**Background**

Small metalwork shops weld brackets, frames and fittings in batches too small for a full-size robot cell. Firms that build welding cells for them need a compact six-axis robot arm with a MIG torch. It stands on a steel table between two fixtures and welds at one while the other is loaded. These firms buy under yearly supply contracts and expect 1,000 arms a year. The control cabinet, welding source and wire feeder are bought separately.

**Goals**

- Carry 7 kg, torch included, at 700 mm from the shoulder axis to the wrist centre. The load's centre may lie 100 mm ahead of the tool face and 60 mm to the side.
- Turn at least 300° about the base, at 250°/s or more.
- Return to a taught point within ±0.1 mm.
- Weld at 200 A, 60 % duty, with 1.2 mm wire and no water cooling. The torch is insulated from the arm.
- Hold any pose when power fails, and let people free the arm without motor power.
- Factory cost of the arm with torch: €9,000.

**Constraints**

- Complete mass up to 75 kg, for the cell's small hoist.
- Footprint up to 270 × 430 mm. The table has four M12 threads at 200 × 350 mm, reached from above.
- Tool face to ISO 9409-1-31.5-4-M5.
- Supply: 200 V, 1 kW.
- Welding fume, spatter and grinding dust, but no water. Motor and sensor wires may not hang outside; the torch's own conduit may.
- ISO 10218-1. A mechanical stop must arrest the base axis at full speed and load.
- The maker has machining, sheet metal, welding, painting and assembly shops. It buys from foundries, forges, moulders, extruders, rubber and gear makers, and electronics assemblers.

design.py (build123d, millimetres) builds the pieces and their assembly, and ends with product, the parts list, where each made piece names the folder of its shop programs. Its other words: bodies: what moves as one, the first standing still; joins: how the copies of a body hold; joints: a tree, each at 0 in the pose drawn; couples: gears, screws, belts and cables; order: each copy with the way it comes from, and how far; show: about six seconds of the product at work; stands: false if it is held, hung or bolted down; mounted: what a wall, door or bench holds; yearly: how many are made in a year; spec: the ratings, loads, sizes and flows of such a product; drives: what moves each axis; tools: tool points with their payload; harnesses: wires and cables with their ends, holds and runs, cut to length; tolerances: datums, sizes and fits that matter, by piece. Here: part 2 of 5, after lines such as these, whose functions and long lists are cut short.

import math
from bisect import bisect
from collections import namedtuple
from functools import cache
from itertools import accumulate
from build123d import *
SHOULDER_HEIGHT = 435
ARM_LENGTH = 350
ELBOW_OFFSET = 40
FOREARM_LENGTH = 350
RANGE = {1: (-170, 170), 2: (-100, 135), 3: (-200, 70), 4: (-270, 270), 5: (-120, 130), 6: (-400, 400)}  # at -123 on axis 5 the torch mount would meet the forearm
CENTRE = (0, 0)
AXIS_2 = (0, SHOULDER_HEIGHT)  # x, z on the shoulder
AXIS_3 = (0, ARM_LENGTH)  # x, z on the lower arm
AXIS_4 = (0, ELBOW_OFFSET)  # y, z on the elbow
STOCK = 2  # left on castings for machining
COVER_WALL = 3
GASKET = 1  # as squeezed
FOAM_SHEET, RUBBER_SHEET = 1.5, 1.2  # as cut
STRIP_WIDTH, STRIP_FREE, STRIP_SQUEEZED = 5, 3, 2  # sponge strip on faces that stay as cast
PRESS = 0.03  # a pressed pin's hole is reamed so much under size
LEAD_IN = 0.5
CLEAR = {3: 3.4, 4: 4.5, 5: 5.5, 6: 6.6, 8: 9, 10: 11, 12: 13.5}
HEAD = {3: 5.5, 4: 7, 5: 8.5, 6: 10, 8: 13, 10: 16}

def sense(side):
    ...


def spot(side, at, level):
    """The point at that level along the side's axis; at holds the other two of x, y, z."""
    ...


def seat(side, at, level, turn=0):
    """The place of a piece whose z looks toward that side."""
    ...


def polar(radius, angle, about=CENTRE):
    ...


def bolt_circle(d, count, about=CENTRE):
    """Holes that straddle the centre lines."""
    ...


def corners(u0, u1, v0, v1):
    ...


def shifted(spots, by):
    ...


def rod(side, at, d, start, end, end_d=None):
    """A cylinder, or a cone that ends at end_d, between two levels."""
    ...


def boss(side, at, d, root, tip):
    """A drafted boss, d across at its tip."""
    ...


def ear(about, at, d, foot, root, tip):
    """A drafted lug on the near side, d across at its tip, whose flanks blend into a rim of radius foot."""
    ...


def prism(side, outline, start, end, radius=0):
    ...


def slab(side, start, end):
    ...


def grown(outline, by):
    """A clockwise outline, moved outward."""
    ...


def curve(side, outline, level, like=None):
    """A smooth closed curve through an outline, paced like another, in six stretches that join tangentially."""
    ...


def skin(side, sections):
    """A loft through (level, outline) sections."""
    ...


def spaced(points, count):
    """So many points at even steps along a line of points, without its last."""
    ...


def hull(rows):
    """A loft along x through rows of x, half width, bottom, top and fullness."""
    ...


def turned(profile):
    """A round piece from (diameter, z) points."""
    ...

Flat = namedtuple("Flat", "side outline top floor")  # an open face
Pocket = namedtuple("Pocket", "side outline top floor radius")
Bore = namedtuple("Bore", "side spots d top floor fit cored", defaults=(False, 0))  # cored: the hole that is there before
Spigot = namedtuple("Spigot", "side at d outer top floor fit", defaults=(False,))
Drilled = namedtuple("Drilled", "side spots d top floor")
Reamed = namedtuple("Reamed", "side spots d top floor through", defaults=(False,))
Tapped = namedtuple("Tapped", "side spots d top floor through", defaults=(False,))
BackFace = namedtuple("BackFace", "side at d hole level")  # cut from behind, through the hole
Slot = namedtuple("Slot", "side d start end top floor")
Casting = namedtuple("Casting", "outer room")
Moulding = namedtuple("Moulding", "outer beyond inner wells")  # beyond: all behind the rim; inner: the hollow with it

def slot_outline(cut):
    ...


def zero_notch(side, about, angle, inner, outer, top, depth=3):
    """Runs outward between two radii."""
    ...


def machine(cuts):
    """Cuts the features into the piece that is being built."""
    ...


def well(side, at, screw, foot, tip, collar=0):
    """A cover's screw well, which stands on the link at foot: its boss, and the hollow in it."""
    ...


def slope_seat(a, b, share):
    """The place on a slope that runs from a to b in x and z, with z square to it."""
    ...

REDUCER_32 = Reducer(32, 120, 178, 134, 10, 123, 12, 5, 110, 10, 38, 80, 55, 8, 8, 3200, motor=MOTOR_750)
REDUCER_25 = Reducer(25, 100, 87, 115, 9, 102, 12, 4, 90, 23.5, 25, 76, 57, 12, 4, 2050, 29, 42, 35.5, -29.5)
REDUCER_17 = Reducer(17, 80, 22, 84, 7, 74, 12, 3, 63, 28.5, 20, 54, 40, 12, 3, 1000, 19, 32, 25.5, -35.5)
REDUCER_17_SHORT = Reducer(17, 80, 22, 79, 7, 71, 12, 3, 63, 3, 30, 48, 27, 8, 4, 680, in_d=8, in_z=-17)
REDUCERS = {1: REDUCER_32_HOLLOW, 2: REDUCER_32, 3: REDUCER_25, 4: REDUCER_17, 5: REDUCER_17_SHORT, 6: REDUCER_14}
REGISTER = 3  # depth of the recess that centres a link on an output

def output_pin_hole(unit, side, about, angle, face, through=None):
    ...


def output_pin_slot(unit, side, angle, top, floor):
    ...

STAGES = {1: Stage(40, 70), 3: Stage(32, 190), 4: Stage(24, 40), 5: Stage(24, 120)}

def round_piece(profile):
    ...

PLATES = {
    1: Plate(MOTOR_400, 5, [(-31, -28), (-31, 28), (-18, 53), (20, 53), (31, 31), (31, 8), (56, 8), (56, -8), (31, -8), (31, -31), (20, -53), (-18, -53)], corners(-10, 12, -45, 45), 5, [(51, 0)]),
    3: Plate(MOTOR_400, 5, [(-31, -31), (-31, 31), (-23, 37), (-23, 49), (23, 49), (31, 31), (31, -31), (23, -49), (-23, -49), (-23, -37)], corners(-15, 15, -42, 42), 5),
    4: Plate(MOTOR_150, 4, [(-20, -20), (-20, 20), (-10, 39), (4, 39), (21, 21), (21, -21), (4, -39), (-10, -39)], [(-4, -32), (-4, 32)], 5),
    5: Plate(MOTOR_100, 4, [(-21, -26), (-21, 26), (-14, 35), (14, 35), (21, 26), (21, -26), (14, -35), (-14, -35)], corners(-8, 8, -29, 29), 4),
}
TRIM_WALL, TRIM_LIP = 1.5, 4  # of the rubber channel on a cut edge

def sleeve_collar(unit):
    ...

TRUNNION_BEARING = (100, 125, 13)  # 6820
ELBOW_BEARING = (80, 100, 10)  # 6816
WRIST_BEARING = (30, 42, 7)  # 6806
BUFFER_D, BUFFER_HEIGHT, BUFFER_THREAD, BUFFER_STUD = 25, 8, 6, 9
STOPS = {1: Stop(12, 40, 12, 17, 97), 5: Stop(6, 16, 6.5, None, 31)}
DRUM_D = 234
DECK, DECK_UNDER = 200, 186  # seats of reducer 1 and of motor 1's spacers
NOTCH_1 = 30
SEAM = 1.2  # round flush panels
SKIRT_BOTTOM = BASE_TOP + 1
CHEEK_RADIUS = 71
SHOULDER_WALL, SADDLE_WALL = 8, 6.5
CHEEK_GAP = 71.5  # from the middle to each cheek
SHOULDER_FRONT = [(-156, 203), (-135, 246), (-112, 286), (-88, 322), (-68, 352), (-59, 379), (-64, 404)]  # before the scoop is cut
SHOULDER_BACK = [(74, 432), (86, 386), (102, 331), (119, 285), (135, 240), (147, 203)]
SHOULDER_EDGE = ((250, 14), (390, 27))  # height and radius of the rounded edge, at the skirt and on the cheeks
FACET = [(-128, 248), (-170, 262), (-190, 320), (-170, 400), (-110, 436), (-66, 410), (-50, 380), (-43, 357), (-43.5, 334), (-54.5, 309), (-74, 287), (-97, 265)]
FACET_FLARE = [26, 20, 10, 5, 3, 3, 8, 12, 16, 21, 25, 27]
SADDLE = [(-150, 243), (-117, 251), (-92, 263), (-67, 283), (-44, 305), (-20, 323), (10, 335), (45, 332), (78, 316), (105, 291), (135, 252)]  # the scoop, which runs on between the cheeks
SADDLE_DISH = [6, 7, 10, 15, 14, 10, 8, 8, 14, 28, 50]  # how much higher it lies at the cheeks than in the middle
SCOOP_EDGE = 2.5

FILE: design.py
# The buffers stand on pads. The forward one lies under the rim beside the lower arm's trough, and leans with its crown
SADDLE_BUFFERS = [Pos(-30, -57, 325) * Rot(0, -29, 0) * Rot(-3.5, 0, 0), Pos(70, 0, 330) * Rot(0, 18, 0)]
SADDLE_HOLE, SADDLE_CAP = 72, 308
REDUCER_1_TOP = DECK + REDUCERS[1].out_z
SEAL_1_FACE = REDUCER_1_TOP - REGISTER
SHOULDER_FLOOR = REDUCER_1_TOP + 10  # under the heads of axis 1's screws; from there the floor is a cone that thins toward the skirt
SHOULDER_EAR, EAR_FACE = polar(72, 46, AXIS_2), -88
SHOULDER_COVER = [(1, 483), (21, 477), (40, 458), (58, 426), (76, 386), (89, 339), (96, 295), (96, 262), (94, 249), (88, 242), (77, 240), (42, 240),
                  (6, 240), (-10, 242), (-18, 254), (-11, 281), (-8, 307), (-13, 342), (-25, 374), (-38, 405), (-43, 434), (-36, 461), (-20, 477)]
SHOULDER_COVER_SCREWS = {"-Y": [(-4, 254), (81, 254), (32, 380)], "+Y": [(-4, 254), (64, 254), (49, 374)]}
FAR_COVER_SHARE = 0.8  # the far cover is narrower
LEDGE_INSET = {(89, 339): (83, 339), (96, 295): (88, 295)}  # where the gasket keeps clear of the cheek's rear edge
MOUTH_RADIUS, MOUTH_DEPTH = 10, 2.3  # of the dish round each of the cover's screws
REDUCER_2_SEAT = -54
OUTPUT_2 = REDUCER_2_SEAT - REDUCER_32.out_z
SEAL_2_FACE = OUTPUT_2 + 11  # the V-ring runs on a step, where the cheek is wide enough for it
CHEEK_FLOOR, CHEEK_HUB = 86, 88  # pads and bearing seat inside the far cheek
CHEEK_SCREWS = [(12, 276), (56, 276), (10, 322), (54, 316)]
CHEEK_PINS = [(4, 299), (32, 256)]
CHEEK_PASSAGE = (33, 288)
CHEEK_BRACKET, CHEEK_CLIP, CHEEK_EARTH = (33, 308), (32, 352), (49, 339)


@cache
def shoulder_skin(wall=0):
    """The drum, cut to the side outline, with the edge between them rounded. With a wall: the room inside."""
    crown = [polar(CHEEK_RADIUS, angle, AXIS_2) for angle in range(180, 29, -15)]
    line = Edge.make_spline([Vector(at) for at in SHOULDER_FRONT + crown + SHOULDER_BACK])
    side = [complex(p.X, p.Y) for p in line.positions([k / 160 for k in range(161)])]
    strokes = list(zip(side, side[1:]))
    radius, (low, small), (high, large) = DRUM_D / 2 - wall, *SHOULDER_EDGE

    def section(z):
        near = [(a, b - a) for a, b in strokes if abs(a.imag - z) < large + 10]
        rise = min(max((z - low) / (high - low), 0), 1)
        edge = small + (large - small) * rise * rise * (3 - 2 * rise) - wall / 2

        def half_width(x):
            p = complex(x, z)
            inside = min(abs(p - a - run * min(max(((p - a) / run).real, 0), 1)) for a, run in near) - wall
            drop = edge - math.sqrt(max(edge**2 - max(edge - inside, 0) ** 2, 0))
            return math.sqrt(max((radius - drop) ** 2 - x * x, 0)) if inside >= 0 else 0

        ends = []
        for out in (a.real + (b - a).real * (z - a.imag) / (b - a).imag for a, b in strokes if (a.imag < z) != (b.imag < z)):
            within = 0
            for _ in range(20):
                middle = (within + out) / 2
                within, out = (middle, out) if half_width(middle) else (within, middle)
            ends.append(within)
        along = [ends[0] + (ends[1] - ends[0]) * (1 - math.cos(k * math.pi / 90)) / 2 for k in range(91)]
        half = spaced([(ends[0], 0), *((x, half_width(x)) for x in along), (ends[1], 0)], 16 if wall else 30)
        return [*half, (ends[1], 0), *((x, -y) for x, y in half[:0:-1])]

    levels = [*range(SKIRT_BOTTOM - STOCK - 11 * (not wall), SHOULDER_HEIGHT - 5, 20 if wall else 11), *(polar(CHEEK_RADIUS - wall, angle, AXIS_2)[1] for angle in range(0, 85, 14 if wall else 7))]
    with BuildPart() as drum:
        add(skin("Z", [(z, section(z)) for z in levels]))
        if not wall:
            add(slab("Z", 0, SKIRT_BOTTOM - STOCK), mode=Mode.SUBTRACT)
        flared = lambda out: [grown(FACET, wall + flare * out / 40)[k] for k, flare in enumerate(FACET_FLARE)]
        add([skin("Y", [(way * (CHEEK_GAP + out), flared(out)) for out in (-28, 50)]) for way in (1, -1)], mode=Mode.SUBTRACT)
    return drum.part


def shoulder_cover_shape(side):
    """Outline and screws of the cover on that side; each screw with the level of its boss."""
    share = FAR_COVER_SHARE if side == "+Y" else 1
    outline = [(x * share if x > 0 else x, z) for x, z in SHOULDER_COVER]
    return outline, [((x, z), sense(side) * round(math.sqrt((DRUM_D / 2) ** 2 - (abs(x) + 7) ** 2) - 9)) for x, z in SHOULDER_COVER_SCREWS[side]]


def cover_prism(side, by, start, ledge=False):
    outline, s = [LEDGE_INSET.get(at, at) if ledge else at for at in shoulder_cover_shape(side)[0]], sense(side)
    lean = math.copysign(1.2, by)  # recesses open outward; the cover narrows
    return skin("Y", [(s * start, grown(outline, by - lean / 3)), (s * 135, grown(outline, by + lean * 2 / 3))])


def under_cover(gap):
    return rod("Z", CENTRE, DRUM_D - 2 * (COVER_WALL + gap), 150, 570)


def behind_cover(side, gap=0, edge_gap=0):
    """The drum inside the cover's wall, and the cheek's rear edge."""
    s, edge = sense(side), CHEEK_GAP + 4 - edge_gap
    return under_cover(gap) + prism("X", [(0, 270), (s * (edge - 14), 270), (s * edge, 322), (s * edge, 570), (0, 570)], 0, 150)


def cover_recess(side):
    return cover_prism(side, SEAM / 2, 50) - behind_cover(side, STRIP_SQUEEZED, SEAM / 2)


def shoulder_room(side):
    """The hollow, open under that side's cover, where a ledge carries the gasket."""
    with BuildPart() as room:
        add(shoulder_skin(SHOULDER_WALL))
        add(cover_prism(side, 4, 50) - under_cover(STRIP_SQUEEZED + 4), mode=Mode.SUBTRACT)
        add(cover_prism(side, -STRIP_WIDTH - 1, 45, True))
    return room.part


def cover_screw_cuts(side):
    s, screws = sense(side), shoulder_cover_shape(side)[1]
    return [Bore(side, [at], 15, foot + s * 24, foot) for at, foot in screws] + [Tapped(side, [at], 4, foot, foot - s * 9) for at, foot in screws]


def cover_screw_bosses(side):
    """Bosses that reach in from under the cover."""
    s = sense(side)
    return [rod("Y", at, 22, s * min(abs(foot) - 14, 76 if at[1] > 300 else 200), s * 125) for at, foot in shoulder_cover_shape(side)[1]]


def saddle(wall, start):
    """All that lies over the scoop and between the cheeks. With a wall: over the room inside."""
    def section(y):
        floor = [spot("Y", at, y) for at in grown([(x, z + dish * (y / CHEEK_GAP) ** 2) for (x, z), dish in zip(SADDLE, SADDLE_DISH)], -wall)]
        lid = Wire.make_polygon([floor[-1], (160, y, 560), (-160, y, 560), floor[0]], close=False)
        return Wire([Edge.make_spline(floor, parameters=list(range(len(floor)))), *lid.edges()])

    return Solid.make_loft([section(y) for y in (-82, 0, 82)]) & slab("Y", start, 80)


SHOULDER_CUTS = [
    Flat("+Y", corners(-100, 100, 212, 356), CHEEK_GAP + STOCK, CHEEK_GAP),
    Bore("+Y", [AXIS_2], 126, -CHEEK_GAP, SEAL_2_FACE),
    Bore("+Y", [AXIS_2], REDUCER_32.body + 2, SEAL_2_FACE, OUTPUT_2 + REGISTER),
    Bore("+Y", [AXIS_2], REDUCER_32.out_d, OUTPUT_2 + REGISTER, OUTPUT_2, True),
    Tapped("+Y", CHEEK_SCREWS, 6, CHEEK_GAP, 58, True),
    output_pin_hole(REDUCER_32, "+Y", AXIS_2, 0, OUTPUT_2, 7 + STOCK),
    Bore("-Y", [AXIS_2], 73, OUTPUT_2 - 7 - STOCK, OUTPUT_2 - 7),
    Drilled("-Y", bolt_circle(REDUCER_32.out_pcd, 8, AXIS_2), CLEAR[8], OUTPUT_2 - 7, OUTPUT_2),
    Bore("-Y", [SHOULDER_EAR], 17, EAR_FACE - 24, EAR_FACE),
    Tapped("-Y", [SHOULDER_EAR], 6, EAR_FACE, EAR_FACE + 9),
    *cover_screw_cuts("-Y"),
    Flat("-Z", corners(-120, 120, -120, 76), SKIRT_BOTTOM - STOCK, SKIRT_BOTTOM),
    Bore("-Z", [CENTRE], 132, SKIRT_BOTTOM, SEAL_1_FACE, cored=40),
    Bore("-Z", [CENTRE], REDUCERS[1].out_d, SEAL_1_FACE, REDUCER_1_TOP, True, 40),
    Bore("-Z", [CENTRE], sleeve_collar(REDUCERS[1]), REDUCER_1_TOP, REDUCER_1_TOP + REGISTER, True, 40),
    Bore("-Z", [CENTRE], 45, REDUCER_1_TOP + REGISTER, SHOULDER_FLOOR + 3, cored=40),
    BackFace("-Z", CENTRE, 72, 45, SHOULDER_FLOOR),
    Drilled("-Z", bolt_circle(REDUCERS[1].out_pcd, 12), CLEAR[REDUCERS[1].out_screw], REDUCER_1_TOP, SHOULDER_FLOOR),
    output_pin_hole(REDUCERS[1], "-Z", CENTRE, 0, REDUCER_1_TOP, SHOULDER_FLOOR - REDUCER_1_TOP),
    Reamed("-Z", [(-STOPS[1].radius, 0)], STOPS[1].pin - PRESS, SKIRT_BOTTOM, SKIRT_BOTTOM + STOPS[1].length - STOPS[1].reach),
    zero_notch("-Z", CENTRE, NOTCH_1, DRUM_D / 2 - 1.5, DRUM_D / 2 + 4, SKIRT_BOTTOM),
]
SHOULDER_CHEEK_CUTS = [
    Flat("-Y", corners(-100, 100, 212, 510), CHEEK_GAP - STOCK, CHEEK_GAP),
    Bore("-Y", [AXIS_2], TRUNNION_BEARING[1], CHEEK_GAP, CHEEK_GAP + TRUNNION_BEARING[2] + 0.5, True, 112),
    zero_notch("-Y", AXIS_2, 90, CHEEK_RADIUS - 3, CHEEK_RADIUS + 4, CHEEK_GAP, 2),
    Drilled("-Y", CHEEK_SCREWS, CLEAR[6], CHEEK_GAP, CHEEK_FLOOR + STOCK),
    Bore("+Y", CHEEK_SCREWS, 18, CHEEK_FLOOR + STOCK, CHEEK_FLOOR),
    Bore("+Y", [CHEEK_BRACKET, CHEEK_CLIP, CHEEK_EARTH], 18, CHEEK_FLOOR + STOCK, CHEEK_FLOOR),
    Tapped("+Y", [CHEEK_BRACKET, CHEEK_CLIP, CHEEK_EARTH], 4, CHEEK_FLOOR, CHEEK_FLOOR - 8),
    *cover_screw_cuts("+Y"),
    Flat("-Z", corners(-100, 100, 66, 120), SKIRT_BOTTOM - STOCK, SKIRT_BOTTOM),
]
# The bearing centres the cheek; once that is screwed down, the pin holes are drilled and reamed through it into the shoulder
SHOULDER_CHEEK_PINNING = Bore("+Y", CHEEK_PINS, 6, CHEEK_FLOOR + STOCK, CHEEK_GAP - 2, True)
SHOULDER_PINNING = Bore("+Y", CHEEK_PINS, 6, CHEEK_GAP, CHEEK_GAP - 8, True)


@cache
def shoulder_casting():
    with BuildPart() as outer:
        add(shoulder_skin())
        add(ear(AXIS_2, SHOULDER_EAR, 21, 61, -60, EAR_FACE - STOCK))
        add(slab("Y", CHEEK_GAP + STOCK, 200), mode=Mode.SUBTRACT)
        add(saddle(0, -CHEEK_GAP), mode=Mode.SUBTRACT)
        lip = outer.edges().filter_by_position(Axis.X, -DRUM_D / 2, -60).filter_by_position(Axis.Y, -95, CHEEK_GAP).filter_by_position(Axis.Z, 246, 300)
        fillet(lip, SCOOP_EDGE)
        add([at * boss("Z", CENTRE, BUFFER_D + 1, -11, 0) for at in SADDLE_BUFFERS])
        add(SADDLE_BUFFERS[0] * rod("Z", CENTRE, 2 * BUFFER_D, 0, BUFFER_HEIGHT) & slab("Y", -CHEEK_GAP, 0), mode=Mode.SUBTRACT)
        add(cover_recess("-Y"), mode=Mode.SUBTRACT)
        add([boss("Y", AXIS_2, d, -60, floor + STOCK) for d, floor in ((121, SEAL_2_FACE), (107, OUTPUT_2 + REGISTER))], mode=Mode.SUBTRACT)
    with BuildPart() as room:
        add(shoulder_room("-Y"))
        add([slab("Y", CHEEK_GAP - SHOULDER_WALL, 200), slab("Z", 200, SKIRT_BOTTOM + 7)], mode=Mode.SUBTRACT)
        add([rod("Y", at, 15, 58, CHEEK_GAP) for at in CHEEK_SCREWS + CHEEK_PINS], mode=Mode.SUBTRACT)
        add(saddle(SADDLE_WALL, -CHEEK_GAP - 7), mode=Mode.SUBTRACT)
        add(rod("Y", AXIS_2, 140, -70, OUTPUT_2 - 7 - STOCK, 128), mode=Mode.SUBTRACT)
        add(cover_screw_bosses("-Y"), mode=Mode.SUBTRACT)
        add(turned([(0, 220), (216, 220), (216, SKIRT_BOTTOM + 6), (124, SHOULDER_FLOOR - 1), (84, SHOULDER_FLOOR + STOCK), (0, SHOULDER_FLOOR + STOCK)]), mode=Mode.SUBTRACT)
        add(turned([(0, 210), (200, 210), (196, SKIRT_BOTTOM + 1), (128, SEAL_1_FACE - STOCK), (0, SEAL_1_FACE - STOCK)]))
        add(boss("Z", (-STOPS[1].radius, 0), 22, 209, 262), mode=Mode.SUBTRACT)
        add(prism("Z", corners(-DRUM_D / 2, -STOPS[1].radius, -5, 5), 220, 262), mode=Mode.SUBTRACT)
        add(rod("Z", CENTRE, SADDLE_HOLE + 10, SADDLE_CAP - 10, 370), mode=Mode.SUBTRACT)
        add([rod("Z", CENTRE, SADDLE_HOLE, 285, 365), rod("Z", CENTRE, 40, 210, 250), rod("Y", CHEEK_PASSAGE, 32, 50, 80)])
    return Casting(outer.part, room.part)


def make_shoulder():
    with BuildPart() as shoulder:
        add(shoulder_casting().outer)
        add(shoulder_casting().room, mode=Mode.SUBTRACT)
        machine([*SHOULDER_CUTS, SHOULDER_PINNING])
        with Locations(SADDLE_BUFFERS):
            Hole(BUFFER_THREAD / 2, 13)
    return shoulder.part


@cache
def shoulder_cheek_casting():
    with BuildPart() as outer:
        add(shoulder_skin())
        add(slab("Y", -200, CHEEK_GAP - STOCK), mode=Mode.SUBTRACT)
        add(cover_recess("+Y"), mode=Mode.SUBTRACT)
    with BuildPart() as room:
        add(shoulder_room("+Y"))
        add([slab("Y", -200, CHEEK_GAP + SHOULDER_WALL), slab("Z", 200, SKIRT_BOTTOM + 7)], mode=Mode.SUBTRACT)
        add(rod("Y", AXIS_2, 140, 70, CHEEK_HUB), mode=Mode.SUBTRACT)
        add([boss("Y", at, 14, 70, CHEEK_FLOOR + STOCK) for at in (*CHEEK_SCREWS, *CHEEK_PINS, CHEEK_BRACKET, CHEEK_CLIP, CHEEK_EARTH)], mode=Mode.SUBTRACT)
        add(cover_screw_bosses("+Y"), mode=Mode.SUBTRACT)
        add([rod("Y", AXIS_2, 112, 64, CHEEK_HUB + 0.5), rod("Y", CHEEK_PASSAGE, 30, 64, CHEEK_FLOOR + 4)])
    return Casting(outer.part, room.part)


def make_shoulder_cheek():
    with BuildPart() as cheek:
        add(shoulder_cheek_casting().outer)
        add(shoulder_cheek_casting().room, mode=Mode.SUBTRACT)
        machine([*SHOULDER_CHEEK_CUTS, SHOULDER_CHEEK_PINNING])
    return cheek.part


def screw_mouth(side, at):
    angle = sense(side) * math.degrees(math.acos(2 * at[0] / DRUM_D))
    return Pos(*polar(DRUM_D / 2 + MOUTH_RADIUS - MOUTH_DEPTH, angle), at[1]) * Rot(0, 0, angle) * Solid.make_sphere(MOUTH_RADIUS)


@cache
def shoulder_cover_moulding(side):
    bosses, wells = zip(*(well(side, at, 4, foot, sense(side) * 125) for at, foot in shoulder_cover_shape(side)[1]))
    wells = [hollow + screw_mouth(side, at) for hollow, (at, foot) in zip(wells, shoulder_cover_shape(side)[1])]
    drum = behind_cover(side)
    return Moulding(cover_prism(side, -SEAM / 2, 50) & rod("Z", CENTRE, DRUM_D, 200, 520), drum, drum.cut(*bosses), wells)


def moulded(cover):
    with BuildPart() as shell:
        add(cover.outer)
        add(cover.inner, mode=Mode.SUBTRACT)
        add(list(cover.wells), mode=Mode.SUBTRACT)
    return shell.part


def make_shoulder_cover():
    return moulded(shoulder_cover_moulding("-Y"))


def make_shoulder_far_cover():
    return moulded(shoulder_cover_moulding("+Y"))


def make_shoulder_gasket(side):
    with BuildPart() as gasket:
        add(cover_prism(side, -1, 50, True) & under_cover(STRIP_SQUEEZED - STRIP_FREE))
        add([cover_prism(side, -STRIP_WIDTH - 0.5, 45, True), under_cover(STRIP_SQUEEZED)], mode=Mode.SUBTRACT)
    return gasket.part


# ---------------------------------------------------------------- lower arm
BARREL_RADIUS, HEAD_RADIUS = 71, 64
ARM_FRONT = [(-33, 180), (-34, 230), (-42, 279), (-54, 314)]
ARM_HEAD = [polar(HEAD_RADIUS, angle, AXIS_3) for angle in range(180, 29, -30)]
ARM_BACK = [(67, 345), (79, 295), (89, 239), (91, 181)]
ARM_OUTLINE = [(-66, 28), (-51, 80), (-38, 128), *ARM_FRONT, *ARM_HEAD, *ARM_BACK, (86, 132), (78, 90), (71, 45), *(polar(BARREL_RADIUS, angle) for angle in range(0, -181, -30))]
ARM_CROWN = [(-79, 0), (-60, 1.8), (-30, 3.2), (0, 4), (30, 3.2), (60, 1.8), (79, 0)]  # y, and how far the skin stands outside the outline
BARREL_FACE, ARM_FACE, FORK_GAP = 70, 77, 67  # half widths
STEP_CENTRE, STEP_RADIUS = (-5, 222), 137  # the arc at which the arm widens over the shoulder's cheeks
STEP_CORNER = [(-70, 150), (-41.5, 122), (-39.5, 111), (-35.5, 102), (-30.5, 94.5), (-24, 89.5), (-15, 87), (-8, 80), (-70, 80)]  # clears the shoulder until the forward buffer has given 2
CROTCH = [(-41.5, 136.5), (-4, 224.7), (120, 179)]  # the floor of the fork
CROTCH_BUFFERS = [slope_seat(CROTCH[0], CROTCH[1], 0.84), slope_seat(CROTCH[1], CROTCH[2], 0.7)]
HOLLOW_RADIUS, HOLLOW_WALL = 97, 6  # a trough in the arm's front, in which the forearm's covers turn when the elbow is folded
HOLLOW_START, HOLLOW_BLEND = 160, 40  # along axis 4 from the elbow, and the round of that end
ARM_EAR = polar(67, 34, AXIS_3)
ARM_COVER_RIM = [(-38, 128), *ARM_FRONT, *ARM_HEAD, *ARM_BACK, (87, 140), (83, 123), (75, 113), (48, 97), (14, 88), (-14, 88.5), (-29, 96), (-37, 110)]
ARM_COVER_FACE = [(-19, 146), (-16, 180), (-18, 232), (-28, 281), (-38, 316), *(polar(44, angle, (-1, ARM_LENGTH - 1)) for angle in range(180, 29, -30)),
                  (51, 337), (67, 288), (78, 234), (80, 181), (78, 152), (75, 138), (66, 130), (45, 124), (18, 121), (-3, 122), (-14, 125), (-19, 133)]
ARM_COVER_TOP = 110
ARM_SCOOP = [(-60, 358), (-36, 350), (-12, 339), (10, 321), (22, 283), (31, 238), (33, 196), (24, 156), (0, 134), (-30, 130), (-55, 190), (-65, 290)]
ARM_COVER_SCREWS = [(-40, 309), (53, 350), (75, 135), (-25, 120)]
COVER_STOP = {3: 5.2, 4: 7.5}  # collars under the screws, which reach through the gasket to the link
COVER_BULGE = [(0, 0), (0.3, 0.08), (0.58, 0.28), (0.82, 0.6), (1, 1)]  # share of a cover's height, and of the way from rim to face
COVER_BLEND = 8  # between the bulge and the face
NOTCH_3 = 160
MOTOR_3_ANGLE = -81.5  # as seen from axis 3
MOTOR_3_AT = polar(STAGES[3].centres, MOTOR_3_ANGLE, AXIS_3)
PLATE_3 = seat("-Y", MOTOR_3_AT, -ARM_FACE, MOTOR_3_ANGLE + 180)
REDUCER_3_SEAT = -61.5
TRUNNION_SEAT, TRUNNION_SHOULDER, TRUNNION_MOUTH, TRUNNION_D = 61, 71.5, 111, 132
TRUNNION_PLAY = 0.2  # in its register: room to set the journal true to the reducer
LINER_COLLAR, LINER_SEAT = 114, TRUNNION_SEAT - 2
TRUNNION_SCREWS = bolt_circle(122, 8)
ARM_CHEEK_SCREWS = [(-20, 138), (-17, 174), (2, 212), (72, 152), (72, 184), (59, 121)]
ARM_CHEEK_PINS = [(-18, 156), (74, 168)]
ARM_BOSS_WEB = (-28, 139)  # joins the lowest front boss to the trough's wall
ARM_CLIPS, ARM_EARTH = [(5, 138), (5, 246)], (-14, 262)  # on the far cheek, under its cover
ARM_WINDOWS = [(2, 42, 104, 128), (6, 52, 152, 198)]  # x and z of their edges: for the harness, and for motor 3's plugs
WINDOW_RADIUS = 11
TRAY_FLOOR, TRAY_PAD, TRAY_HUB, TRAY_RIM, TRAY_WALL = 73, 75, 82, 88, 6  # the far cheek is a ribbed tray, which its cover closes
TRAY_RIBS, TRAY_RIB_TOP = [[(30, 302), (58, 206)], [(58, 206), (90, 206)], [(42, 262), (84, 272)]], 83
TRAY_WEBS = [(-31, 120), (57, 350), (56, 345)]  # they join two of the cover's bosses to the rim
COVER_SEAT = {"-Y": ARM_FACE, "+Y": TRAY_RIM}


def on_plate_3(spots):
    return [(p.X, p.Z) for p in ((PLATE_3 * Pos(at)).position for at in spots)]

LOWER_ARM_CUTS = [
    Flat("+Y", corners(-80, 100, -80, 230), FORK_GAP + STOCK, FORK_GAP),
    Bore("+Y", [CENTRE], TRUNNION_D, FORK_GAP, TRUNNION_SEAT, True, 106),
    Bore("+Y", [CENTRE], LINER_COLLAR, TRUNNION_SEAT, LINER_SEAT, cored=106),
    Bore("+Y", [CENTRE], TRUNNION_MOUTH, LINER_SEAT, 47, cored=106),
    Bore("+Y", [AXIS_3], 118, REDUCER_3_SEAT + STOCK, REDUCER_3_SEAT, cored=86),
    Bore("+Y", [AXIS_3], REDUCER_25.body, REDUCER_3_SEAT, -ARM_FACE - 3, True, 86),
    Tapped("+Y", TRUNNION_SCREWS, 4, TRUNNION_SEAT, TRUNNION_SEAT - 9),
    Tapped("+Y", ARM_CHEEK_SCREWS, 5, FORK_GAP, FORK_GAP - 9),
    zero_notch("+Y", CENTRE, 90, BARREL_RADIUS - 1, BARREL_RADIUS + 6, FORK_GAP, 2),
    Flat("-Y", corners(-70, 100, 80, 420), -ARM_FACE - STOCK, -ARM_FACE),
    Bore("-Y", [CENTRE], REDUCER_32.od + 1, -BARREL_FACE, REDUCER_2_SEAT, cored=106),
    Bore("-Y", [CENTRE], REDUCER_32.body, REDUCER_2_SEAT, -41, True, 106),
    Tapped("-Y", bolt_circle(REDUCER_32.pcd, 12), 5, REDUCER_2_SEAT, -42, True),
    Tapped("-Y", bolt_circle(REDUCER_25.pcd, 12, AXIS_3), 4, -ARM_FACE, REDUCER_3_SEAT, True),
    Tapped("-Y", on_plate_3(PLATES[3].slots), 5, -ARM_FACE, -ARM_FACE + 9.5),
    Tapped("-Y", ARM_COVER_SCREWS, 4, -ARM_FACE, -ARM_FACE + 7.5),
    Tapped("-Y", [ARM_EAR], 6, -ARM_FACE, -FORK_GAP, True),
]
ARM_CHEEK_CUTS = [
    Flat("-Y", corners(-70, 100, 80, 420), FORK_GAP - STOCK, FORK_GAP),
    Bore("-Y", [AXIS_3], ELBOW_BEARING[1], FORK_GAP, FORK_GAP + ELBOW_BEARING[2] + 0.5, True, 90),
    Bore("-Y", [AXIS_3], 95, FORK_GAP + ELBOW_BEARING[2] + 0.5, TRAY_HUB + 0.5, cored=90),
    zero_notch("-Y", AXIS_3, NOTCH_3, HEAD_RADIUS - 2, HEAD_RADIUS + 4, FORK_GAP),
    Drilled("-Y", ARM_CHEEK_SCREWS, CLEAR[5], FORK_GAP, TRAY_PAD + STOCK),
    Flat("+Y", corners(-70, 100, 80, 420), TRAY_RIM + STOCK, TRAY_RIM),
    *(Pocket("+Y", corners(*edges), TRAY_RIM, FORK_GAP - 0.5, WINDOW_RADIUS) for edges in ARM_WINDOWS),
    Bore("+Y", ARM_CHEEK_SCREWS, 14, TRAY_PAD + STOCK, TRAY_PAD),
    Bore("+Y", [*ARM_CLIPS, ARM_EARTH], 15, ARM_FACE + STOCK, ARM_FACE),
    Tapped("+Y", [*ARM_CLIPS, ARM_EARTH], 4, ARM_FACE, FORK_GAP, True),
    Tapped("+Y", ARM_COVER_SCREWS, 4, TRAY_RIM, TRAY_RIM - 7.5),
]
# As at the shoulder, the cheek is centred by its bearing, screwed down, and then pinned
ARM_CHEEK_PINNING = Bore("+Y", ARM_CHEEK_PINS, 6, TRAY_FLOOR, FORK_GAP - 2, True)
LOWER_ARM_PINNING = Bore("+Y", ARM_CHEEK_PINS, 6, FORK_GAP, FORK_GAP - 8, True)
TRUNNION_END = TRUNNION_SHOULDER + TRUNNION_BEARING[2]
TRUNNION_PROFILE = (  # along y; the harness passes between its bore and motor 2's encoder
    [(TRUNNION_D - 1, TRUNNION_SEAT), (TRUNNION_D - TRUNNION_PLAY, TRUNNION_SEAT + LEAD_IN), (TRUNNION_D - TRUNNION_PLAY, BARREL_FACE), (107, BARREL_FACE), (107, TRUNNION_SHOULDER),
     (TRUNNION_BEARING[0] + 0.02, TRUNNION_SHOULDER), (TRUNNION_BEARING[0] + 0.02, TRUNNION_END - LEAD_IN), (TRUNNION_BEARING[0] - 1, TRUNNION_END)],
    [(TRUNNION_MOUTH - 1, TRUNNION_SEAT), (107, 64.5), (98, 66.5), (91, 71), (91, TRUNNION_END - 2), (94, TRUNNION_END)],
)
TRUNNION_CUTS = [Bore("+Z", TRUNNION_SCREWS, 8, BARREL_FACE, BARREL_FACE - 4.5), Drilled("+Z", TRUNNION_SCREWS, CLEAR[4], BARREL_FACE - 4.5, TRUNNION_SEAT)]
LINER_PROFILE = (  # along y; keeps the harness off the casting's mouth, and is shut in by the trunnion
    [(TRUNNION_MOUTH - 1, 44), (TRUNNION_MOUTH - 0.3, 44.5), (TRUNNION_MOUTH - 0.3, LINER_SEAT), (LINER_COLLAR - 0.3, LINER_SEAT), (LINER_COLLAR - 0.3, TRUNNION_SEAT - 0.1)],
    [(TRUNNION_MOUTH - 2, 44), (107.6, 44.6), (107, 46), (107, LINER_SEAT), (109, TRUNNION_SEAT - 0.1)],
)


def crotch(shift, start):
    return prism("Y", shifted([(-120, CROTCH[0][1]), *CROTCH, (120, 450), (-120, 450)], shift), start, 200)


def folded_hollow(wall=0):
    """Lies round axis 4, with axis 3 at its forward limit."""
    with BuildPart() as trough:
        add(rod("X", AXIS_4, 2 * (HOLLOW_RADIUS + wall), wall - HOLLOW_START, -2 * FOREARM_LENGTH))
        fillet(trough.edges().sort_by(Axis.X)[-1], HOLLOW_BLEND + wall)
    return Pos(0, 0, ARM_LENGTH) * Rot(0, -RANGE[3][1], 0) * trough.part


@cache
def lower_arm_casting():
    with BuildPart() as outer:
        add(skin("Y", [(y, grown(ARM_OUTLINE, by)) for y, by in ARM_CROWN]))
        add(slab("Y", FORK_GAP + STOCK, 200), mode=Mode.SUBTRACT)
        step = rod("Y", STEP_CENTRE, 2 * STEP_RADIUS + 1, -BARREL_FACE, -90, 2 * STEP_RADIUS - 1) - prism("Y", STEP_CORNER, -60, -100)
        add(prism("Y", corners(-110, 120, -100, 150), -BARREL_FACE, -90) - step, mode=Mode.SUBTRACT)
        add(ear(AXIS_3, ARM_EAR, 19, 57, -60, 0.3 - ARM_FACE - STOCK))
        add(crotch(CENTRE, -FORK_GAP - 0.5), mode=Mode.SUBTRACT)
        add(boss("Y", AXIS_3, 113, -70, REDUCER_3_SEAT + STOCK))
        add(folded_hollow(), mode=Mode.SUBTRACT)
    with BuildPart() as room:
        add(skin("Y", [(y, grown(ARM_OUTLINE, by)) for y, by in ((-63, -4.5), (0, -1.5), (62, -4.5))]))
        thinned = prism("Y", [(-22, 102), (-22, 220), (78, 220), (78, 150), (66, 118), (25, 100)], -69, -50, 8)
        add(thinned.cut(*(rod("Y", at, 16, -70, -49) for at in on_plate_3(PLATES[3].slots) + ARM_COVER_SCREWS)))
        add(crotch((4, -11), -100), mode=Mode.SUBTRACT)
        add(folded_hollow(HOLLOW_WALL), mode=Mode.SUBTRACT)
        add([rod("Y", CENTRE, 148, -70, -42), rod("Y", CENTRE, 152, 48, 70) & prism("Y", corners(-90, 90, -90, 64), 40, 80)], mode=Mode.SUBTRACT)
        add([rod("Y", at, 15, 53, 70) for at in (*ARM_CHEEK_SCREWS, *ARM_CHEEK_PINS, ARM_BOSS_WEB)], mode=Mode.SUBTRACT)
        add([rod("Y", CENTRE, 106, -85, 75), rod("Y", CENTRE, 130, -85, REDUCER_2_SEAT - STOCK), rod("Y", AXIS_3, 86, -85, -50)])
        add(prism("Y", corners(-9, 52, 94, 192), 40, 75, 10))
        add(prism("Y", on_plate_3([(-42, -14), (-42, 14), (-34, 20), (-34, 33), (34, 33), (34, -33), (-34, -33), (-34, -20)]), -85, -50, 4))
    return Casting(outer.part, room.part)


def make_lower_arm():
    with BuildPart() as arm:
        add(lower_arm_casting().outer)
        add(lower_arm_casting().room, mode=Mode.SUBTRACT)
        machine([*LOWER_ARM_CUTS, LOWER_ARM_PINNING])
        with Locations(CROTCH_BUFFERS):
            Hole(BUFFER_THREAD / 2, 13)
    return arm.part


def arm_window(edges, margin=0, past=TRIM_WALL):
    """A window, larger by a margin, that reaches so far past the cheek's faces."""
    x0, x1, z0, z1 = edges
    return prism("Y", corners(x0 - margin, x1 + margin, z0 - margin, z1 + margin), FORK_GAP - past, TRAY_FLOOR + past, WINDOW_RADIUS + margin)


@cache
def arm_cheek_casting():
    bottom, top = FORK_GAP - STOCK, TRAY_RIM + STOCK
    with BuildPart() as hollow:
        add(skin("Y", [(TRAY_FLOOR, grown(ARM_COVER_RIM, -TRAY_WALL - 0.6)), (top + 1, grown(ARM_COVER_RIM, -TRAY_WALL))]))
        add([boss("Y", AXIS_3, 120, bottom, TRAY_HUB), *(boss("Y", at, 16, bottom, top + 2) for at in ARM_COVER_SCREWS + TRAY_WEBS)], mode=Mode.SUBTRACT)
        add([boss("Y", at, 11, bottom, ARM_FACE + STOCK) for at in (*ARM_CLIPS, ARM_EARTH)], mode=Mode.SUBTRACT)
        add([boss("Y", at, 11, bottom, TRAY_PAD + STOCK) for at in ARM_CHEEK_SCREWS], mode=Mode.SUBTRACT)
        for start, finish in TRAY_RIBS:
            add(Solid.extrude_taper(Face(slot_outline(Slot("+Y", 6, start, finish, TRAY_RIB_TOP, bottom))), (0, TRAY_RIB_TOP - bottom, 0), 2), mode=Mode.SUBTRACT)
    with BuildPart() as tray:
        add(skin("Y", [(bottom, grown(ARM_COVER_RIM, 0.8)), (top, ARM_COVER_RIM)]))
        add([hollow.part, boss("Y", AXIS_3, 90, top, bottom)], mode=Mode.SUBTRACT)
    return Casting(tray.part, None)


def make_arm_cheek():
    with BuildPart() as cheek:
        add(arm_cheek_casting().outer)
        machine([*ARM_CHEEK_CUTS, ARM_CHEEK_PINNING])
    return cheek.part


def make_edge_trim():
    window = ARM_WINDOWS[0]
    with BuildPart() as trim:
        add(arm_window(window, TRIM_LIP))
        add([arm_window(window, TRIM_LIP + 1, 0) - arm_window(window), arm_window(window, -TRIM_WALL)], mode=Mode.SUBTRACT)
    return trim.part


def make_mouth_liner():
    return round_piece(LINER_PROFILE)


def make_trunnion():
    with BuildPart() as trunnion:
        add(round_piece(TRUNNION_PROFILE))
        machine(TRUNNION_CUTS)
    return trunnion.part


def dome(side, rim, face, foot, top, wall=0):
    """A side cover's body, which bulges from its rim to its flat face. With a wall: the room inside."""
    low, high = foot - bool(wall), top - wall
    between = lambda share: [(a + share * (c - a), b + share * (d - b)) for (a, b), (c, d) in zip(rim, face)]
    body = skin("Y", [(sense(side) * (low + rise * (high - low)), grown(between(share), -wall * (1 - 0.5 * share))) for rise, share in COVER_BULGE])
    return body.fillet(COVER_BLEND - wall, body.faces().sort_by(Axis.Y)[-(side == "+Y")].edges())


def side_cover(side, rim, face, foot, top, screws, screw):
    s = sense(side)
    bosses, wells = zip(*(well(side, at, screw, s * foot, s * (top + 2), GASKET) for at in screws))
    stops, stock = ([rod("Y", at, COVER_STOP[screw] + more, s * (foot + 0.5), s * (foot - GASKET)) for at in screws] for more in (0, 0.6))
    beyond = slab("Y", 0, s * foot).cut(*stops)
    return Moulding(dome(side, rim, face, foot, top).fuse(*stock), beyond, dome(side, rim, face, foot, top, COVER_WALL).cut(*bosses).cut(*stock) + beyond, wells)


@cache
def arm_cover_moulding(side):
    s = sense(side)
    cover = side_cover(side, ARM_COVER_RIM, ARM_COVER_FACE, COVER_SEAT[side] + GASKET, ARM_COVER_TOP, ARM_COVER_SCREWS, 4)
    scoop = skin("Y", [(s * (ARM_COVER_TOP - 1), grown(ARM_SCOOP, -3)), (s * (ARM_COVER_TOP + 1), grown(ARM_SCOOP, 3))])
    cover = cover._replace(outer=cover.outer - scoop)
    if side == "-Y":  # the wall steps round the calibration plug
        notch, behind = (boss("Y", ARM_EAR, d, -120, -ARM_FACE - GASKET + past) for d, past in ((17, 1), (17 + 2 * COVER_WALL, 0)))
        cover = cover._replace(outer=cover.outer - notch, inner=cover.inner - behind)
    return cover


def make_arm_cover():
    return moulded(arm_cover_moulding("-Y"))


def make_arm_far_cover():
    return moulded(arm_cover_moulding("+Y"))


def cover_gasket(rim, screws, screw, notches=()):
    """Drawn flat: the link's x and z are its x and y. A tab runs from the rim to each screw."""
    edge = curve("Z", rim, 0)
    with BuildPart() as gasket:
        with BuildSketch() as band:
            add(Face(edge))
            add(Face(curve("Z", grown(rim, -4.5), 0, rim)), mode=Mode.SUBTRACT)
            for at in screws:
                SlotCenterPoint(edge.closest_points(Vertex(*at, 0))[0], at, HEAD[screw] + 5)
            for at in notches:
                with Locations(at):
                    Circle(13.5)
            add(Face(edge), mode=Mode.INTERSECT)
        extrude(band.sketch, FOAM_SHEET, dir=(0, 0, 1))
        add([rod("Z", at, COVER_STOP[screw], -1, 2) for at in screws] + [rod("Z", at, 17, -1, 2) for at in notches], mode=Mode.SUBTRACT, clean=False)
    return gasket.part


@cache
def make_arm_gasket():
    return cover_gasket(ARM_COVER_RIM, ARM_COVER_SCREWS, 4, [ARM_EAR])


# ---------------------------------------------------------------- elbow housing
ROLL_SEAM, ROLL_D = -163, 130
ELBOW_ROWS = [(-141, 66, -28, 108, 2), (-116, 65.2, -32, 109, 2.2), (-91, 64.5, -41, 109, 2.4), (-65, 64.5, -51, 109, 2.6), (-34, 64.5, -62, 108, 2.9), (-3, 64.5, -67, 106, 3),
              (26, 64.5, -61, 100, 3), (49, 63, -46, 87, 3), (64, 57, -28, 70, 3), (73, 45, -7, 52, 2.8), (78, 27, 11, 35, 2.5)]
ELBOW_ROOM = [(-137, 61, -23, 103, 2), (-116, 60, -27, 104, 2.2), (-91, 59.5, -35, 104, 2.4), (-65, 59.5, -45, 104, 2.6), (-34, 59.5, -56, 103, 2.9), (-3, 59.5, -61, 101, 3),
              (25, 59.5, -56, 95, 3), (46, 58, -42, 83, 3), (60, 53, -25, 67, 3), (68, 42, -6, 51, 2.8), (73, 25, 12, 34, 2.5)]
ELBOW_FACE, ELBOW_BARREL_D = 66, 125
ELBOW_RIM_AT, ELBOW_RIM_D = (-1, 8), 132  # stands round the head of the lower arm
BEAD_AT, BEAD_RADIUS = -141.5, 2.7
MARK_PAD = corners(ROLL_SEAM - STOCK, -152, 33, 47)
REDUCER_4_SEAT = -147
OUTPUT_3 = REDUCER_3_SEAT + REDUCER_25.out_z
ELBOW_REGISTER = REDUCER_25.out_d + 0.1  # room to set the journal true to the reducer
LID_FRONT, LID_BACK, LID_LEVEL = -112, 59, 76  # where the cover parts from the housing
ROOF_UNDER = 100  # ahead of the cover the roof is thick: axis 3's rear buffer lands on it
MOTOR_4_BOSSES = [(y, ELBOW_OFFSET + STAGES[4].centres - x) for x, y in PLATES[4].slots]
LID_SCREWS = [(-64, 45), (14, 44), (42, 0)]
ELBOW_EARTH, ELBOW_BRACKET = (-30, 43), (28, 13)
ELBOW_PLUG, ELBOW_SOCKET = (-119, 42), (56, 41)
PLUG_SINK = 2  # its collar passes under the fork's cheek
GUIDE_FACE, GUIDE_SCREWS = 68, [(-152, 28), (-127, 28)]  # the pad of the conduit's bracket
ELBOW_CUTS = [
    Flat("-Y", corners(-66, 70, -68, 68), -ELBOW_FACE - STOCK, -ELBOW_FACE),
    Bore("-Y", [CENTRE], 118, -ELBOW_FACE, OUTPUT_3 - 7),
    Bore("-Y", [CENTRE], 108, OUTPUT_3 - 7, OUTPUT_3 - REGISTER),
    Bore("-Y", [CENTRE], ELBOW_REGISTER, OUTPUT_3 - REGISTER, OUTPUT_3, True),
    Drilled("-Y", bolt_circle(REDUCER_25.out_pcd, 12), CLEAR[4], OUTPUT_3, OUTPUT_3 + 9 + STOCK),
    output_pin_slot(REDUCER_25, "-Y", 0, OUTPUT_3, OUTPUT_3 + 9 + STOCK),
    Bore("-Y", [ELBOW_PLUG], 18, -ELBOW_FACE, PLUG_SINK - ELBOW_FACE),
    Tapped("-Y", [ELBOW_PLUG], 6, PLUG_SINK - ELBOW_FACE, PLUG_SINK - ELBOW_FACE + 9),
    Tapped("-Y", [ELBOW_SOCKET], 8, -ELBOW_FACE, -ELBOW_FACE + 12),
    Bore("+Y", [CENTRE], 90, ARM_FACE + STOCK, ARM_FACE, cored=64),
    Spigot("+Y", CENTRE, ELBOW_BEARING[0] + 0.02, 130, ARM_FACE, FORK_GAP, True),
    Spigot("+Y", CENTRE, 86, 130, FORK_GAP, ELBOW_FACE),
    Bore("+Y", [CENTRE], 69, ARM_FACE, 50, True, 64),
    Bore("+Y", [CENTRE], 67, OUTPUT_3 + 9 + STOCK, OUTPUT_3 + 9, cored=38),
    Bore("+Y", GUIDE_SCREWS, 22, GUIDE_FACE + STOCK, GUIDE_FACE),
    Tapped("+Y", GUIDE_SCREWS, 6, GUIDE_FACE, GUIDE_FACE - 16, True),
    zero_notch("+Y", CENTRE, NOTCH_3, HEAD_RADIUS, HEAD_RADIUS + 8, ELBOW_FACE, 3.5),
    Pocket("+Z", corners(LID_FRONT, 85, -78, 78), 110, LID_LEVEL, 11),
    Tapped("+Z", [*LID_SCREWS, ELBOW_EARTH, ELBOW_BRACKET], 4, LID_LEVEL, LID_LEVEL - 9, True),
    Flat("-X", corners(-68, 68, -28, 108), ROLL_SEAM - STOCK, ROLL_SEAM),
    Bore("-X", [AXIS_4], 88, REDUCER_4_SEAT - STOCK, REDUCER_4_SEAT, cored=59),
    Bore("-X", [AXIS_4], REDUCER_17.body, REDUCER_4_SEAT, -134, True, 59),
    zero_notch("-X", AXIS_4, 270, ROLL_D / 2 - 1, ROLL_D / 2 + 4, ROLL_SEAM),
    Tapped("-X", bolt_circle(REDUCER_17.pcd, 12, AXIS_4), 3, REDUCER_4_SEAT, REDUCER_4_SEAT + 11),
    Bore("-X", MOTOR_4_BOSSES, 7, REDUCER_4_SEAT - STOCK, LID_FRONT - 14),
    Tapped("-X", MOTOR_4_BOSSES, PLATES[4].screw, LID_FRONT - 14, LID_FRONT, True),
]


def lid_space(back):
    """All that lies on the cover's side of the parting, set back from it."""
    return prism("Z", corners(LID_FRONT + back, 200, -150, 150), LID_LEVEL + back, 250)


@cache
def elbow_casting():
    rough = ELBOW_FACE + STOCK
    with BuildPart() as outer:
        add(hull(ELBOW_ROWS))
        add(rod("X", AXIS_4, ROLL_D, ROLL_SEAM - STOCK, ELBOW_ROWS[0][0]))
        add([boss("Y", CENTRE, ELBOW_BARREL_D, way * 12, way * rough) for way in (1, -1)])
        add([boss("Y", ELBOW_RIM_AT, ELBOW_RIM_D, way * 12, way * (ELBOW_FACE - 0.5)) for way in (1, -1)])
        with Locations(seat("+X", AXIS_4, BEAD_AT, 11)):
            Torus(ROLL_D / 2 - 0.3, BEAD_RADIUS)
        add(prism("Y", MARK_PAD, -60, -ELBOW_FACE))
        add([boss("Y", CENTRE, 84, 60, ARM_FACE + STOCK), boss("Y", ELBOW_PLUG, 17, -50, -ELBOW_FACE), boss("Y", ELBOW_SOCKET, 16, -40, 0.5 - rough)])
        add([boss("Y", at, 18, 55, GUIDE_FACE + STOCK) for at in GUIDE_SCREWS])
        add([boss("Y", CENTRE, d, -rough - 1, floor - STOCK) for d, floor in ((112, OUTPUT_3 - 7), (103, OUTPUT_3 - REGISTER), (71, OUTPUT_3))], mode=Mode.SUBTRACT)
        add(lid_space(STOCK), mode=Mode.SUBTRACT)
    with BuildPart() as room:
        add(hull(ELBOW_ROOM))
        add([rod("Y", CENTRE, 128, -70, OUTPUT_3), rod("Y", CENTRE, 122, OUTPUT_3, OUTPUT_3 + 9 + STOCK, 80)], mode=Mode.SUBTRACT)
        add([rod("Y", ELBOW_PLUG, 11, -70, -50), rod("Y", ELBOW_SOCKET, 15, -70, -46), *(rod("Y", at, 22, 52, 70) for at in GUIDE_SCREWS[1:])], mode=Mode.SUBTRACT)
        behind = LID_FRONT + STOCK + 1
        add([prism("X", corners(-70, 70, ROOF_UNDER, 120), -150, behind), *(prism("X", corners(y - 8, y + 8, z - 7.5, 120), -150, behind, 7) for y, z in MOTOR_4_BOSSES)], mode=Mode.SUBTRACT)
        x, y = ELBOW_BRACKET
        add(prism("Z", [(x - 5, y - 5), (x - 5, y + 5), (82, y + 5), (82, -4), (x + 10, -4), (x + 10, y - 5)], LID_LEVEL - 9, 120, 3), mode=Mode.SUBTRACT)
        add([prism("Z", corners(x - 5, x + (5 if y else 40), y - 5, y + (30 if y else 5)), LID_LEVEL - 9, 120, 4) for x, y in (*LID_SCREWS, ELBOW_EARTH)], mode=Mode.SUBTRACT)
        add([rod("X", AXIS_4, 59, -160, -130), rod("X", AXIS_4, 119, -172, REDUCER_4_SEAT - STOCK), rod("Y", CENTRE, 64, 30, 85), rod("Y", CENTRE, 108, 20, 60.5), rod("Y", ELBOW_RIM_AT, ELBOW_RIM_D - 15, 20, 60.5)])
        add(rod("Y", CENTRE, 38, OUTPUT_3 - STOCK, -20))
    return Casting(outer.part, room.part)


def make_elbow_housing():
    with BuildPart() as housing:
        add(elbow_casting().outer)
        add(elbow_casting().room, mode=Mode.SUBTRACT)
        machine(ELBOW_CUTS)
    return housing.part


@cache
def elbow_cover_moulding():
    rim = LID_LEVEL + GASKET
    bosses, wells = zip(*(well("+Z", at, 4, rim, 115, GASKET) for at in LID_SCREWS))
    stops, stock = ([rod("Z", at, COVER_STOP[4] + more, rim + 0.5, LID_LEVEL) for at in LID_SCREWS] for more in (0, 0.6))
    room = hull([tuple((a + b) / 2 for a, b in zip(*pair)) for pair in zip(ELBOW_ROWS, ELBOW_ROOM)])
    below = slab("Z", -100, rim)
    gate_pad = prism("Z", corners(LID_BACK - 2.5, LID_BACK, -3, 3), rim, rim + 1.5)
    return Moulding((hull(ELBOW_ROWS) & lid_space(GASKET)).fuse(gate_pad, *stock), room + below, room.cut(*bosses).cut(*stock) + below.cut(*stops), wells)


def make_elbow_cover():
    return moulded(elbow_cover_moulding())


def make_elbow_gasket():
    with BuildPart() as gasket:
        add(hull(ELBOW_ROWS) & lid_space(0))
        add([hull(ELBOW_ROOM), lid_space(FOAM_SHEET)], mode=Mode.SUBTRACT)
    return gasket.part


# ---------------------------------------------------------------- forearm
ROOT = FOREARM_LENGTH + ROLL_SEAM - 1
OUTPUT_4 = ROOT - REGISTER
FOREARM_FACE, WRIST_GAP, FORK_FLOOR = 62, 43.5, 84
FORK_MOUTH = [(-70, -70), (-70, 70), (FORK_FLOOR + 29, 70), (FORK_FLOOR, 27), (FORK_FLOOR, -27), (FORK_FLOOR + 29, -70)]  # clears the nose ring at full bend
FOREARM_LEVELS = (0, 22, 40, 53, 60, 64)  # y of the columns below
FOREARM_ROWS = {  # x, and the half height at each level
    0: (50, 49.5, 49, 48.3, 47.5, 46.5),
    45: (50, 49.5, 49, 48.3, 47.5, 46.5),
    90: (50.5, 50, 49.5, 48.8, 48, 47),
    125: (55, 54.3, 53, 51.3, 49.7, 48),
    155: (60, 58.5, 54.8, 50.5, 47, 44),
    175: (63.3, 60.3, 53, 43.5, 35.5, 29),
    190: (65.5, 61.5, 51, 36.5, 23.5, 11),
}
FOREARM_COVER_RIM = [*(polar(46.5, angle) for angle in range(270, 89, -30)), (45, 46.5), (90, 47), (125, 48), (155, 45), (175, 32), (184, 13), (184, -13), (175, -32), (155, -45), (125, -48), (90, -47), (45, -46.5)]
FOREARM_COVER_FACE = [*(polar(35, angle) for angle in range(270, 89, -30)), (45, 36), (90, 37), (123, 39), (149, 37), (164, 27), (171, 11), (171, -11), (164, -27), (149, -37), (123, -39), (90, -37), (45, -36)]
FOREARM_COVER_TOP = 84
FOREARM_COVER_SCREWS = [(100, 42), (100, -42), (177, 0), (-43, 0)]
MOTOR_5_AT, MOTOR_5_SEAT = (STAGES[5].centres, 0), -54
REDUCER_5_SEAT = -53
STUB_SEAT, STUB_PILOT = 54, 44
STUB_PLAY = 0.2  # in its pilot: the bearing centres the stub before its screws are tightened
STUB_SCREWS = bolt_circle(53, 4)
FOREARM_CLIP, FOREARM_BRACKET, FOREARM_EARTH = (88, -13), (160, 13), (90, 18)
FORK_HOLE = 50
SPARE_THREAD, SPARE_SEAT = (118, 31), 50.5  # for a hose clip; a screw closes it
STOP_5_AT = (STOPS[5].radius, 0)
STOP_5_SEAT = WRIST_GAP + STOPS[5].length - STOPS[5].reach
FOREARM_CUTS = [
    Flat("-Y", corners(-52, 192, -52, 52), -FOREARM_FACE - STOCK, -FOREARM_FACE),
    Bore("-Y", [CENTRE], REDUCER_17_SHORT.od + 1, -FOREARM_FACE, REDUCER_5_SEAT, cored=58),
    Bore("-Y", [CENTRE], REDUCER_17_SHORT.body, REDUCER_5_SEAT, 1 - WRIST_GAP, True, 58),
    Pocket("-Y", shifted(corners(-24, 24, -37, 37), MOTOR_5_AT), -FOREARM_FACE, MOTOR_5_SEAT, 14),
    Tapped("-Y", bolt_circle(REDUCER_17_SHORT.pcd, 12), 3, REDUCER_5_SEAT, -WRIST_GAP, True),
    Tapped("-Y", shifted(PLATES[5].slots, MOTOR_5_AT), 4, MOTOR_5_SEAT, -45, True),
    Tapped("-Y", FOREARM_COVER_SCREWS, 3, -FOREARM_FACE, 7 - FOREARM_FACE),
    Flat("+Y", corners(-52, 192, -52, 52), FOREARM_FACE + STOCK, FOREARM_FACE),
    Bore("+Y", [CENTRE], 63, FOREARM_FACE, STUB_SEAT, cored=39),
    Bore("+Y", [CENTRE], STUB_PILOT, STUB_SEAT, WRIST_GAP - 1, True, 39),
    Bore("+Y", [STOP_5_AT], 14, FOREARM_FACE, STOP_5_SEAT),
    Reamed("+Y", [STOP_5_AT], STOPS[5].pin - PRESS, STOP_5_SEAT, WRIST_GAP, True),
    Tapped("+Y", STUB_SCREWS, 3, STUB_SEAT, WRIST_GAP, True),
    Tapped("+Y", FOREARM_COVER_SCREWS, 3, FOREARM_FACE, FOREARM_FACE - 7),
    Tapped("+Y", [FOREARM_CLIP, FOREARM_BRACKET, FOREARM_EARTH], 4, FOREARM_FACE, FOREARM_FACE - 8),
    Flat("+X", corners(-68, 68, -68, 68), ROOT + STOCK, ROOT),
    Bore("+X", [CENTRE], REDUCER_17.out_d, ROOT, OUTPUT_4, True, 24),
    Bore("+X", [CENTRE], sleeve_collar(REDUCER_17), OUTPUT_4, OUTPUT_4 - REGISTER, True, 24),
    Bore("+X", [CENTRE], 28, OUTPUT_4 - REGISTER, OUTPUT_4 - 10, cored=24),
    BackFace("+X", CENTRE, 47.6, 28, OUTPUT_4 - 7),
    Drilled("+X", bolt_circle(REDUCER_17.out_pcd, 12), CLEAR[3], OUTPUT_4, OUTPUT_4 - 7),
    output_pin_hole(REDUCER_17, "+X", CENTRE, 0, OUTPUT_4, 7),
    zero_notch("+X", CENTRE, 270, ROLL_D / 2 - 1, ROLL_D / 2 + 4, ROOT),
    zero_notch("-X", CENTRE, 0, WRIST_GAP - 3, WRIST_GAP + 4, -FOREARM_ROWS[0][0], 4),
    Bore("+Z", [SPARE_THREAD], 10, SPARE_SEAT + 3.5, SPARE_SEAT),
    Tapped("+Z", [SPARE_THREAD], 4, SPARE_SEAT, SPARE_SEAT - 8, True),
]
STUB_PROFILE = (  # along y; the bearing's inner ring floats on it, 1 clear of the shoulder
    [(WRIST_BEARING[0] - 1, 35), (WRIST_BEARING[0] - 0.02, 35.5), (WRIST_BEARING[0] - 0.02, 43), (34, 43), (34, 44), (STUB_PILOT - 1, 44), (STUB_PILOT - STUB_PLAY, 44.5), (STUB_PILOT - STUB_PLAY, STUB_SEAT), (61, STUB_SEAT), (61, STUB_SEAT + 4)],
    [(27, 35), (24, 37), (24, STUB_SEAT), (32, STUB_SEAT + 4)],
)
STUB_CUTS = [Drilled("+Z", STUB_SCREWS, CLEAR[3], STUB_SEAT + 4, STUB_SEAT)]


def forearm_outline(column):
    top = [(x, heights[column]) for x, heights in FOREARM_ROWS.items()]
    past = [(210, top[-1][1] * 0.8), (222, 0), (210, -top[-1][1] * 0.8)]
    return [*(polar(top[0][1], angle) for angle in range(240, 119, -30)), *top, *past, *((x, -z) for x, z in top[::-1])]


@cache
def forearm_casting():
    columns = sorted({(way * y, k) for k, y in enumerate(FOREARM_LEVELS) for way in (1, -1)})
    with BuildPart() as outer:
        add(skin("Y", [(y, forearm_outline(k)) for y, k in columns]))
        add(slab("X", ROOT + STOCK, 300), mode=Mode.SUBTRACT)
        add(prism("Y", FORK_MOUTH, -WRIST_GAP, WRIST_GAP), mode=Mode.SUBTRACT)
    with BuildPart() as room:
        add(hull([(FORK_FLOOR + 8, 52, -41, 41, 5), (130, 54, -49, 49, 4), (OUTPUT_4 - 7 - STOCK, 56, -57, 57, 2.2)]))
        add(prism("Y", shifted(FORK_MOUTH, (8.5, 0)), -70, 70), mode=Mode.SUBTRACT)
        add([prism("Y", corners(80, 152, -70, 70), -45, -70), prism("Y", corners(80, 190, -70, 70), 50, 70)], mode=Mode.SUBTRACT)
        add(prism("Y", corners(96, 153, -23, 23), -70, -40, 4))
        add(prism("Y", [(102, -26), (102, 26), (150, 26), (150, 7), (167, 7), (167, -18), (156, -26)], 40, 70, 3))
        add([rod("X", CENTRE, FORK_HOLE, 75, 100), rod("X", CENTRE, 24, 170, 195), rod("Y", CENTRE, 58, -70, -40), rod("Y", CENTRE, 39, 40, 70)])
        add([prism("Y", corners(44, 88, -39, 39), -70, -50, 8), prism("Y", corners(43, 80, -39, 39), 50, 70, 8)])
        add([rod("Y", CENTRE, 76, -70, REDUCER_5_SEAT - STOCK), rod("Y", CENTRE, 74, STUB_SEAT + STOCK, 70)])
    return Casting(outer.part, room.part)


def make_forearm():
    with BuildPart() as fork:
        add(forearm_casting().outer)
        add(forearm_casting().room, mode=Mode.SUBTRACT)
        machine(FOREARM_CUTS)
    return fork.part


@cache
def forearm_cover_moulding():
    return side_cover("-Y", FOREARM_COVER_RIM, FOREARM_COVER_FACE, FOREARM_FACE + GASKET, FOREARM_COVER_TOP, FOREARM_COVER_SCREWS, 3)


@cache
def make_forearm_cover():
    return moulded(forearm_cover_moulding())


@cache
def make_forearm_gasket():
    return cover_gasket(FOREARM_COVER_RIM, FOREARM_COVER_SCREWS, 3)


def make_wrist_stub():
    with BuildPart() as stub:
        add(round_piece(STUB_PROFILE))
        machine(STUB_CUTS)
    return stub.part


# ---------------------------------------------------------------- wrist
WRIST_FACE, WRIST_NOSE, WRIST_DISC_D = 42, -60, 80
CAP_SEAM = 6
WRIST_ROWS = [(WRIST_NOSE - STOCK, 41.8, -42, 42, 2), (-47, 41.4, -42.3, 42.8, 2.1), (-31, 41, -43.5, 50, 2.8), (-15, 40.5, -45, 61, 3.8), (CAP_SEAM, 40, -46, 64, 4.2)]  # its hump houses motor 6's lead
WRIST_ROOM = [(-34, 25, -32, 33, 3), (-13, 26, -36, 54, 4), (CAP_SEAM + 2, 26, -36, 58.5, 5)]

HUMP_ROOM = [(-22, 24, 36, 48, 3), (-13, 31, 39, 54, 4), (CAP_SEAM + 2, 32, 41, 57.5, 4)]  # over the discs
CAP_ROWS = [(CAP_SEAM, 40, -46, 64, 4.2), (10, 39.8, -45.8, 63.9, 4.2), (21, 39.5, -45.5, 63.6, 4.2), (34, 39, -44.8, 62.5, 4.2), (45, 38, -43, 57.5, 4.2), (54, 36.3, -38.5, 46.5, 4), (62, 33, -29.5, 32, 3.7), (68, 26, -17, 18, 3.4)]
CAP_ROOM = [(CAP_SEAM - 1, 37.5, -43.5, 61.5, 4.2), (9, 37.3, -43.3, 61.4, 4.2), (20.5, 37, -43, 61.1, 4.2), (33.5, 36.5, -42.3, 60, 4.2), (43.6, 35.6, -40.6, 55.4, 4.2), (52, 34, -36.6, 45, 4),
            (59.8, 31, -28.2, 30.8, 3.7), (65.5, 24.6, -16.2, 17.2, 3.4)]
CAP_SCREWS, CAP_RIB = [(-12, -30), (12, -30)], 11.5
OUTPUT_5 = REDUCER_5_SEAT - REDUCER_17_SHORT.flange + REDUCER_17_SHORT.out_z
WRIST_INSIDE = (OUTPUT_5 + 5 + STOCK, 31)  # the discs' inner faces
WRIST_WEB = 4  # under the screws to reducer 5, whose heads lie sunk so that motor 6 slides past them
STOP_PAD_ANGLE = 148  # the pin meets the pads at 131 degrees each way
STOP_PADS = [polar(STOPS[5].radius, way * STOP_PAD_ANGLE) for way in (1, -1)]
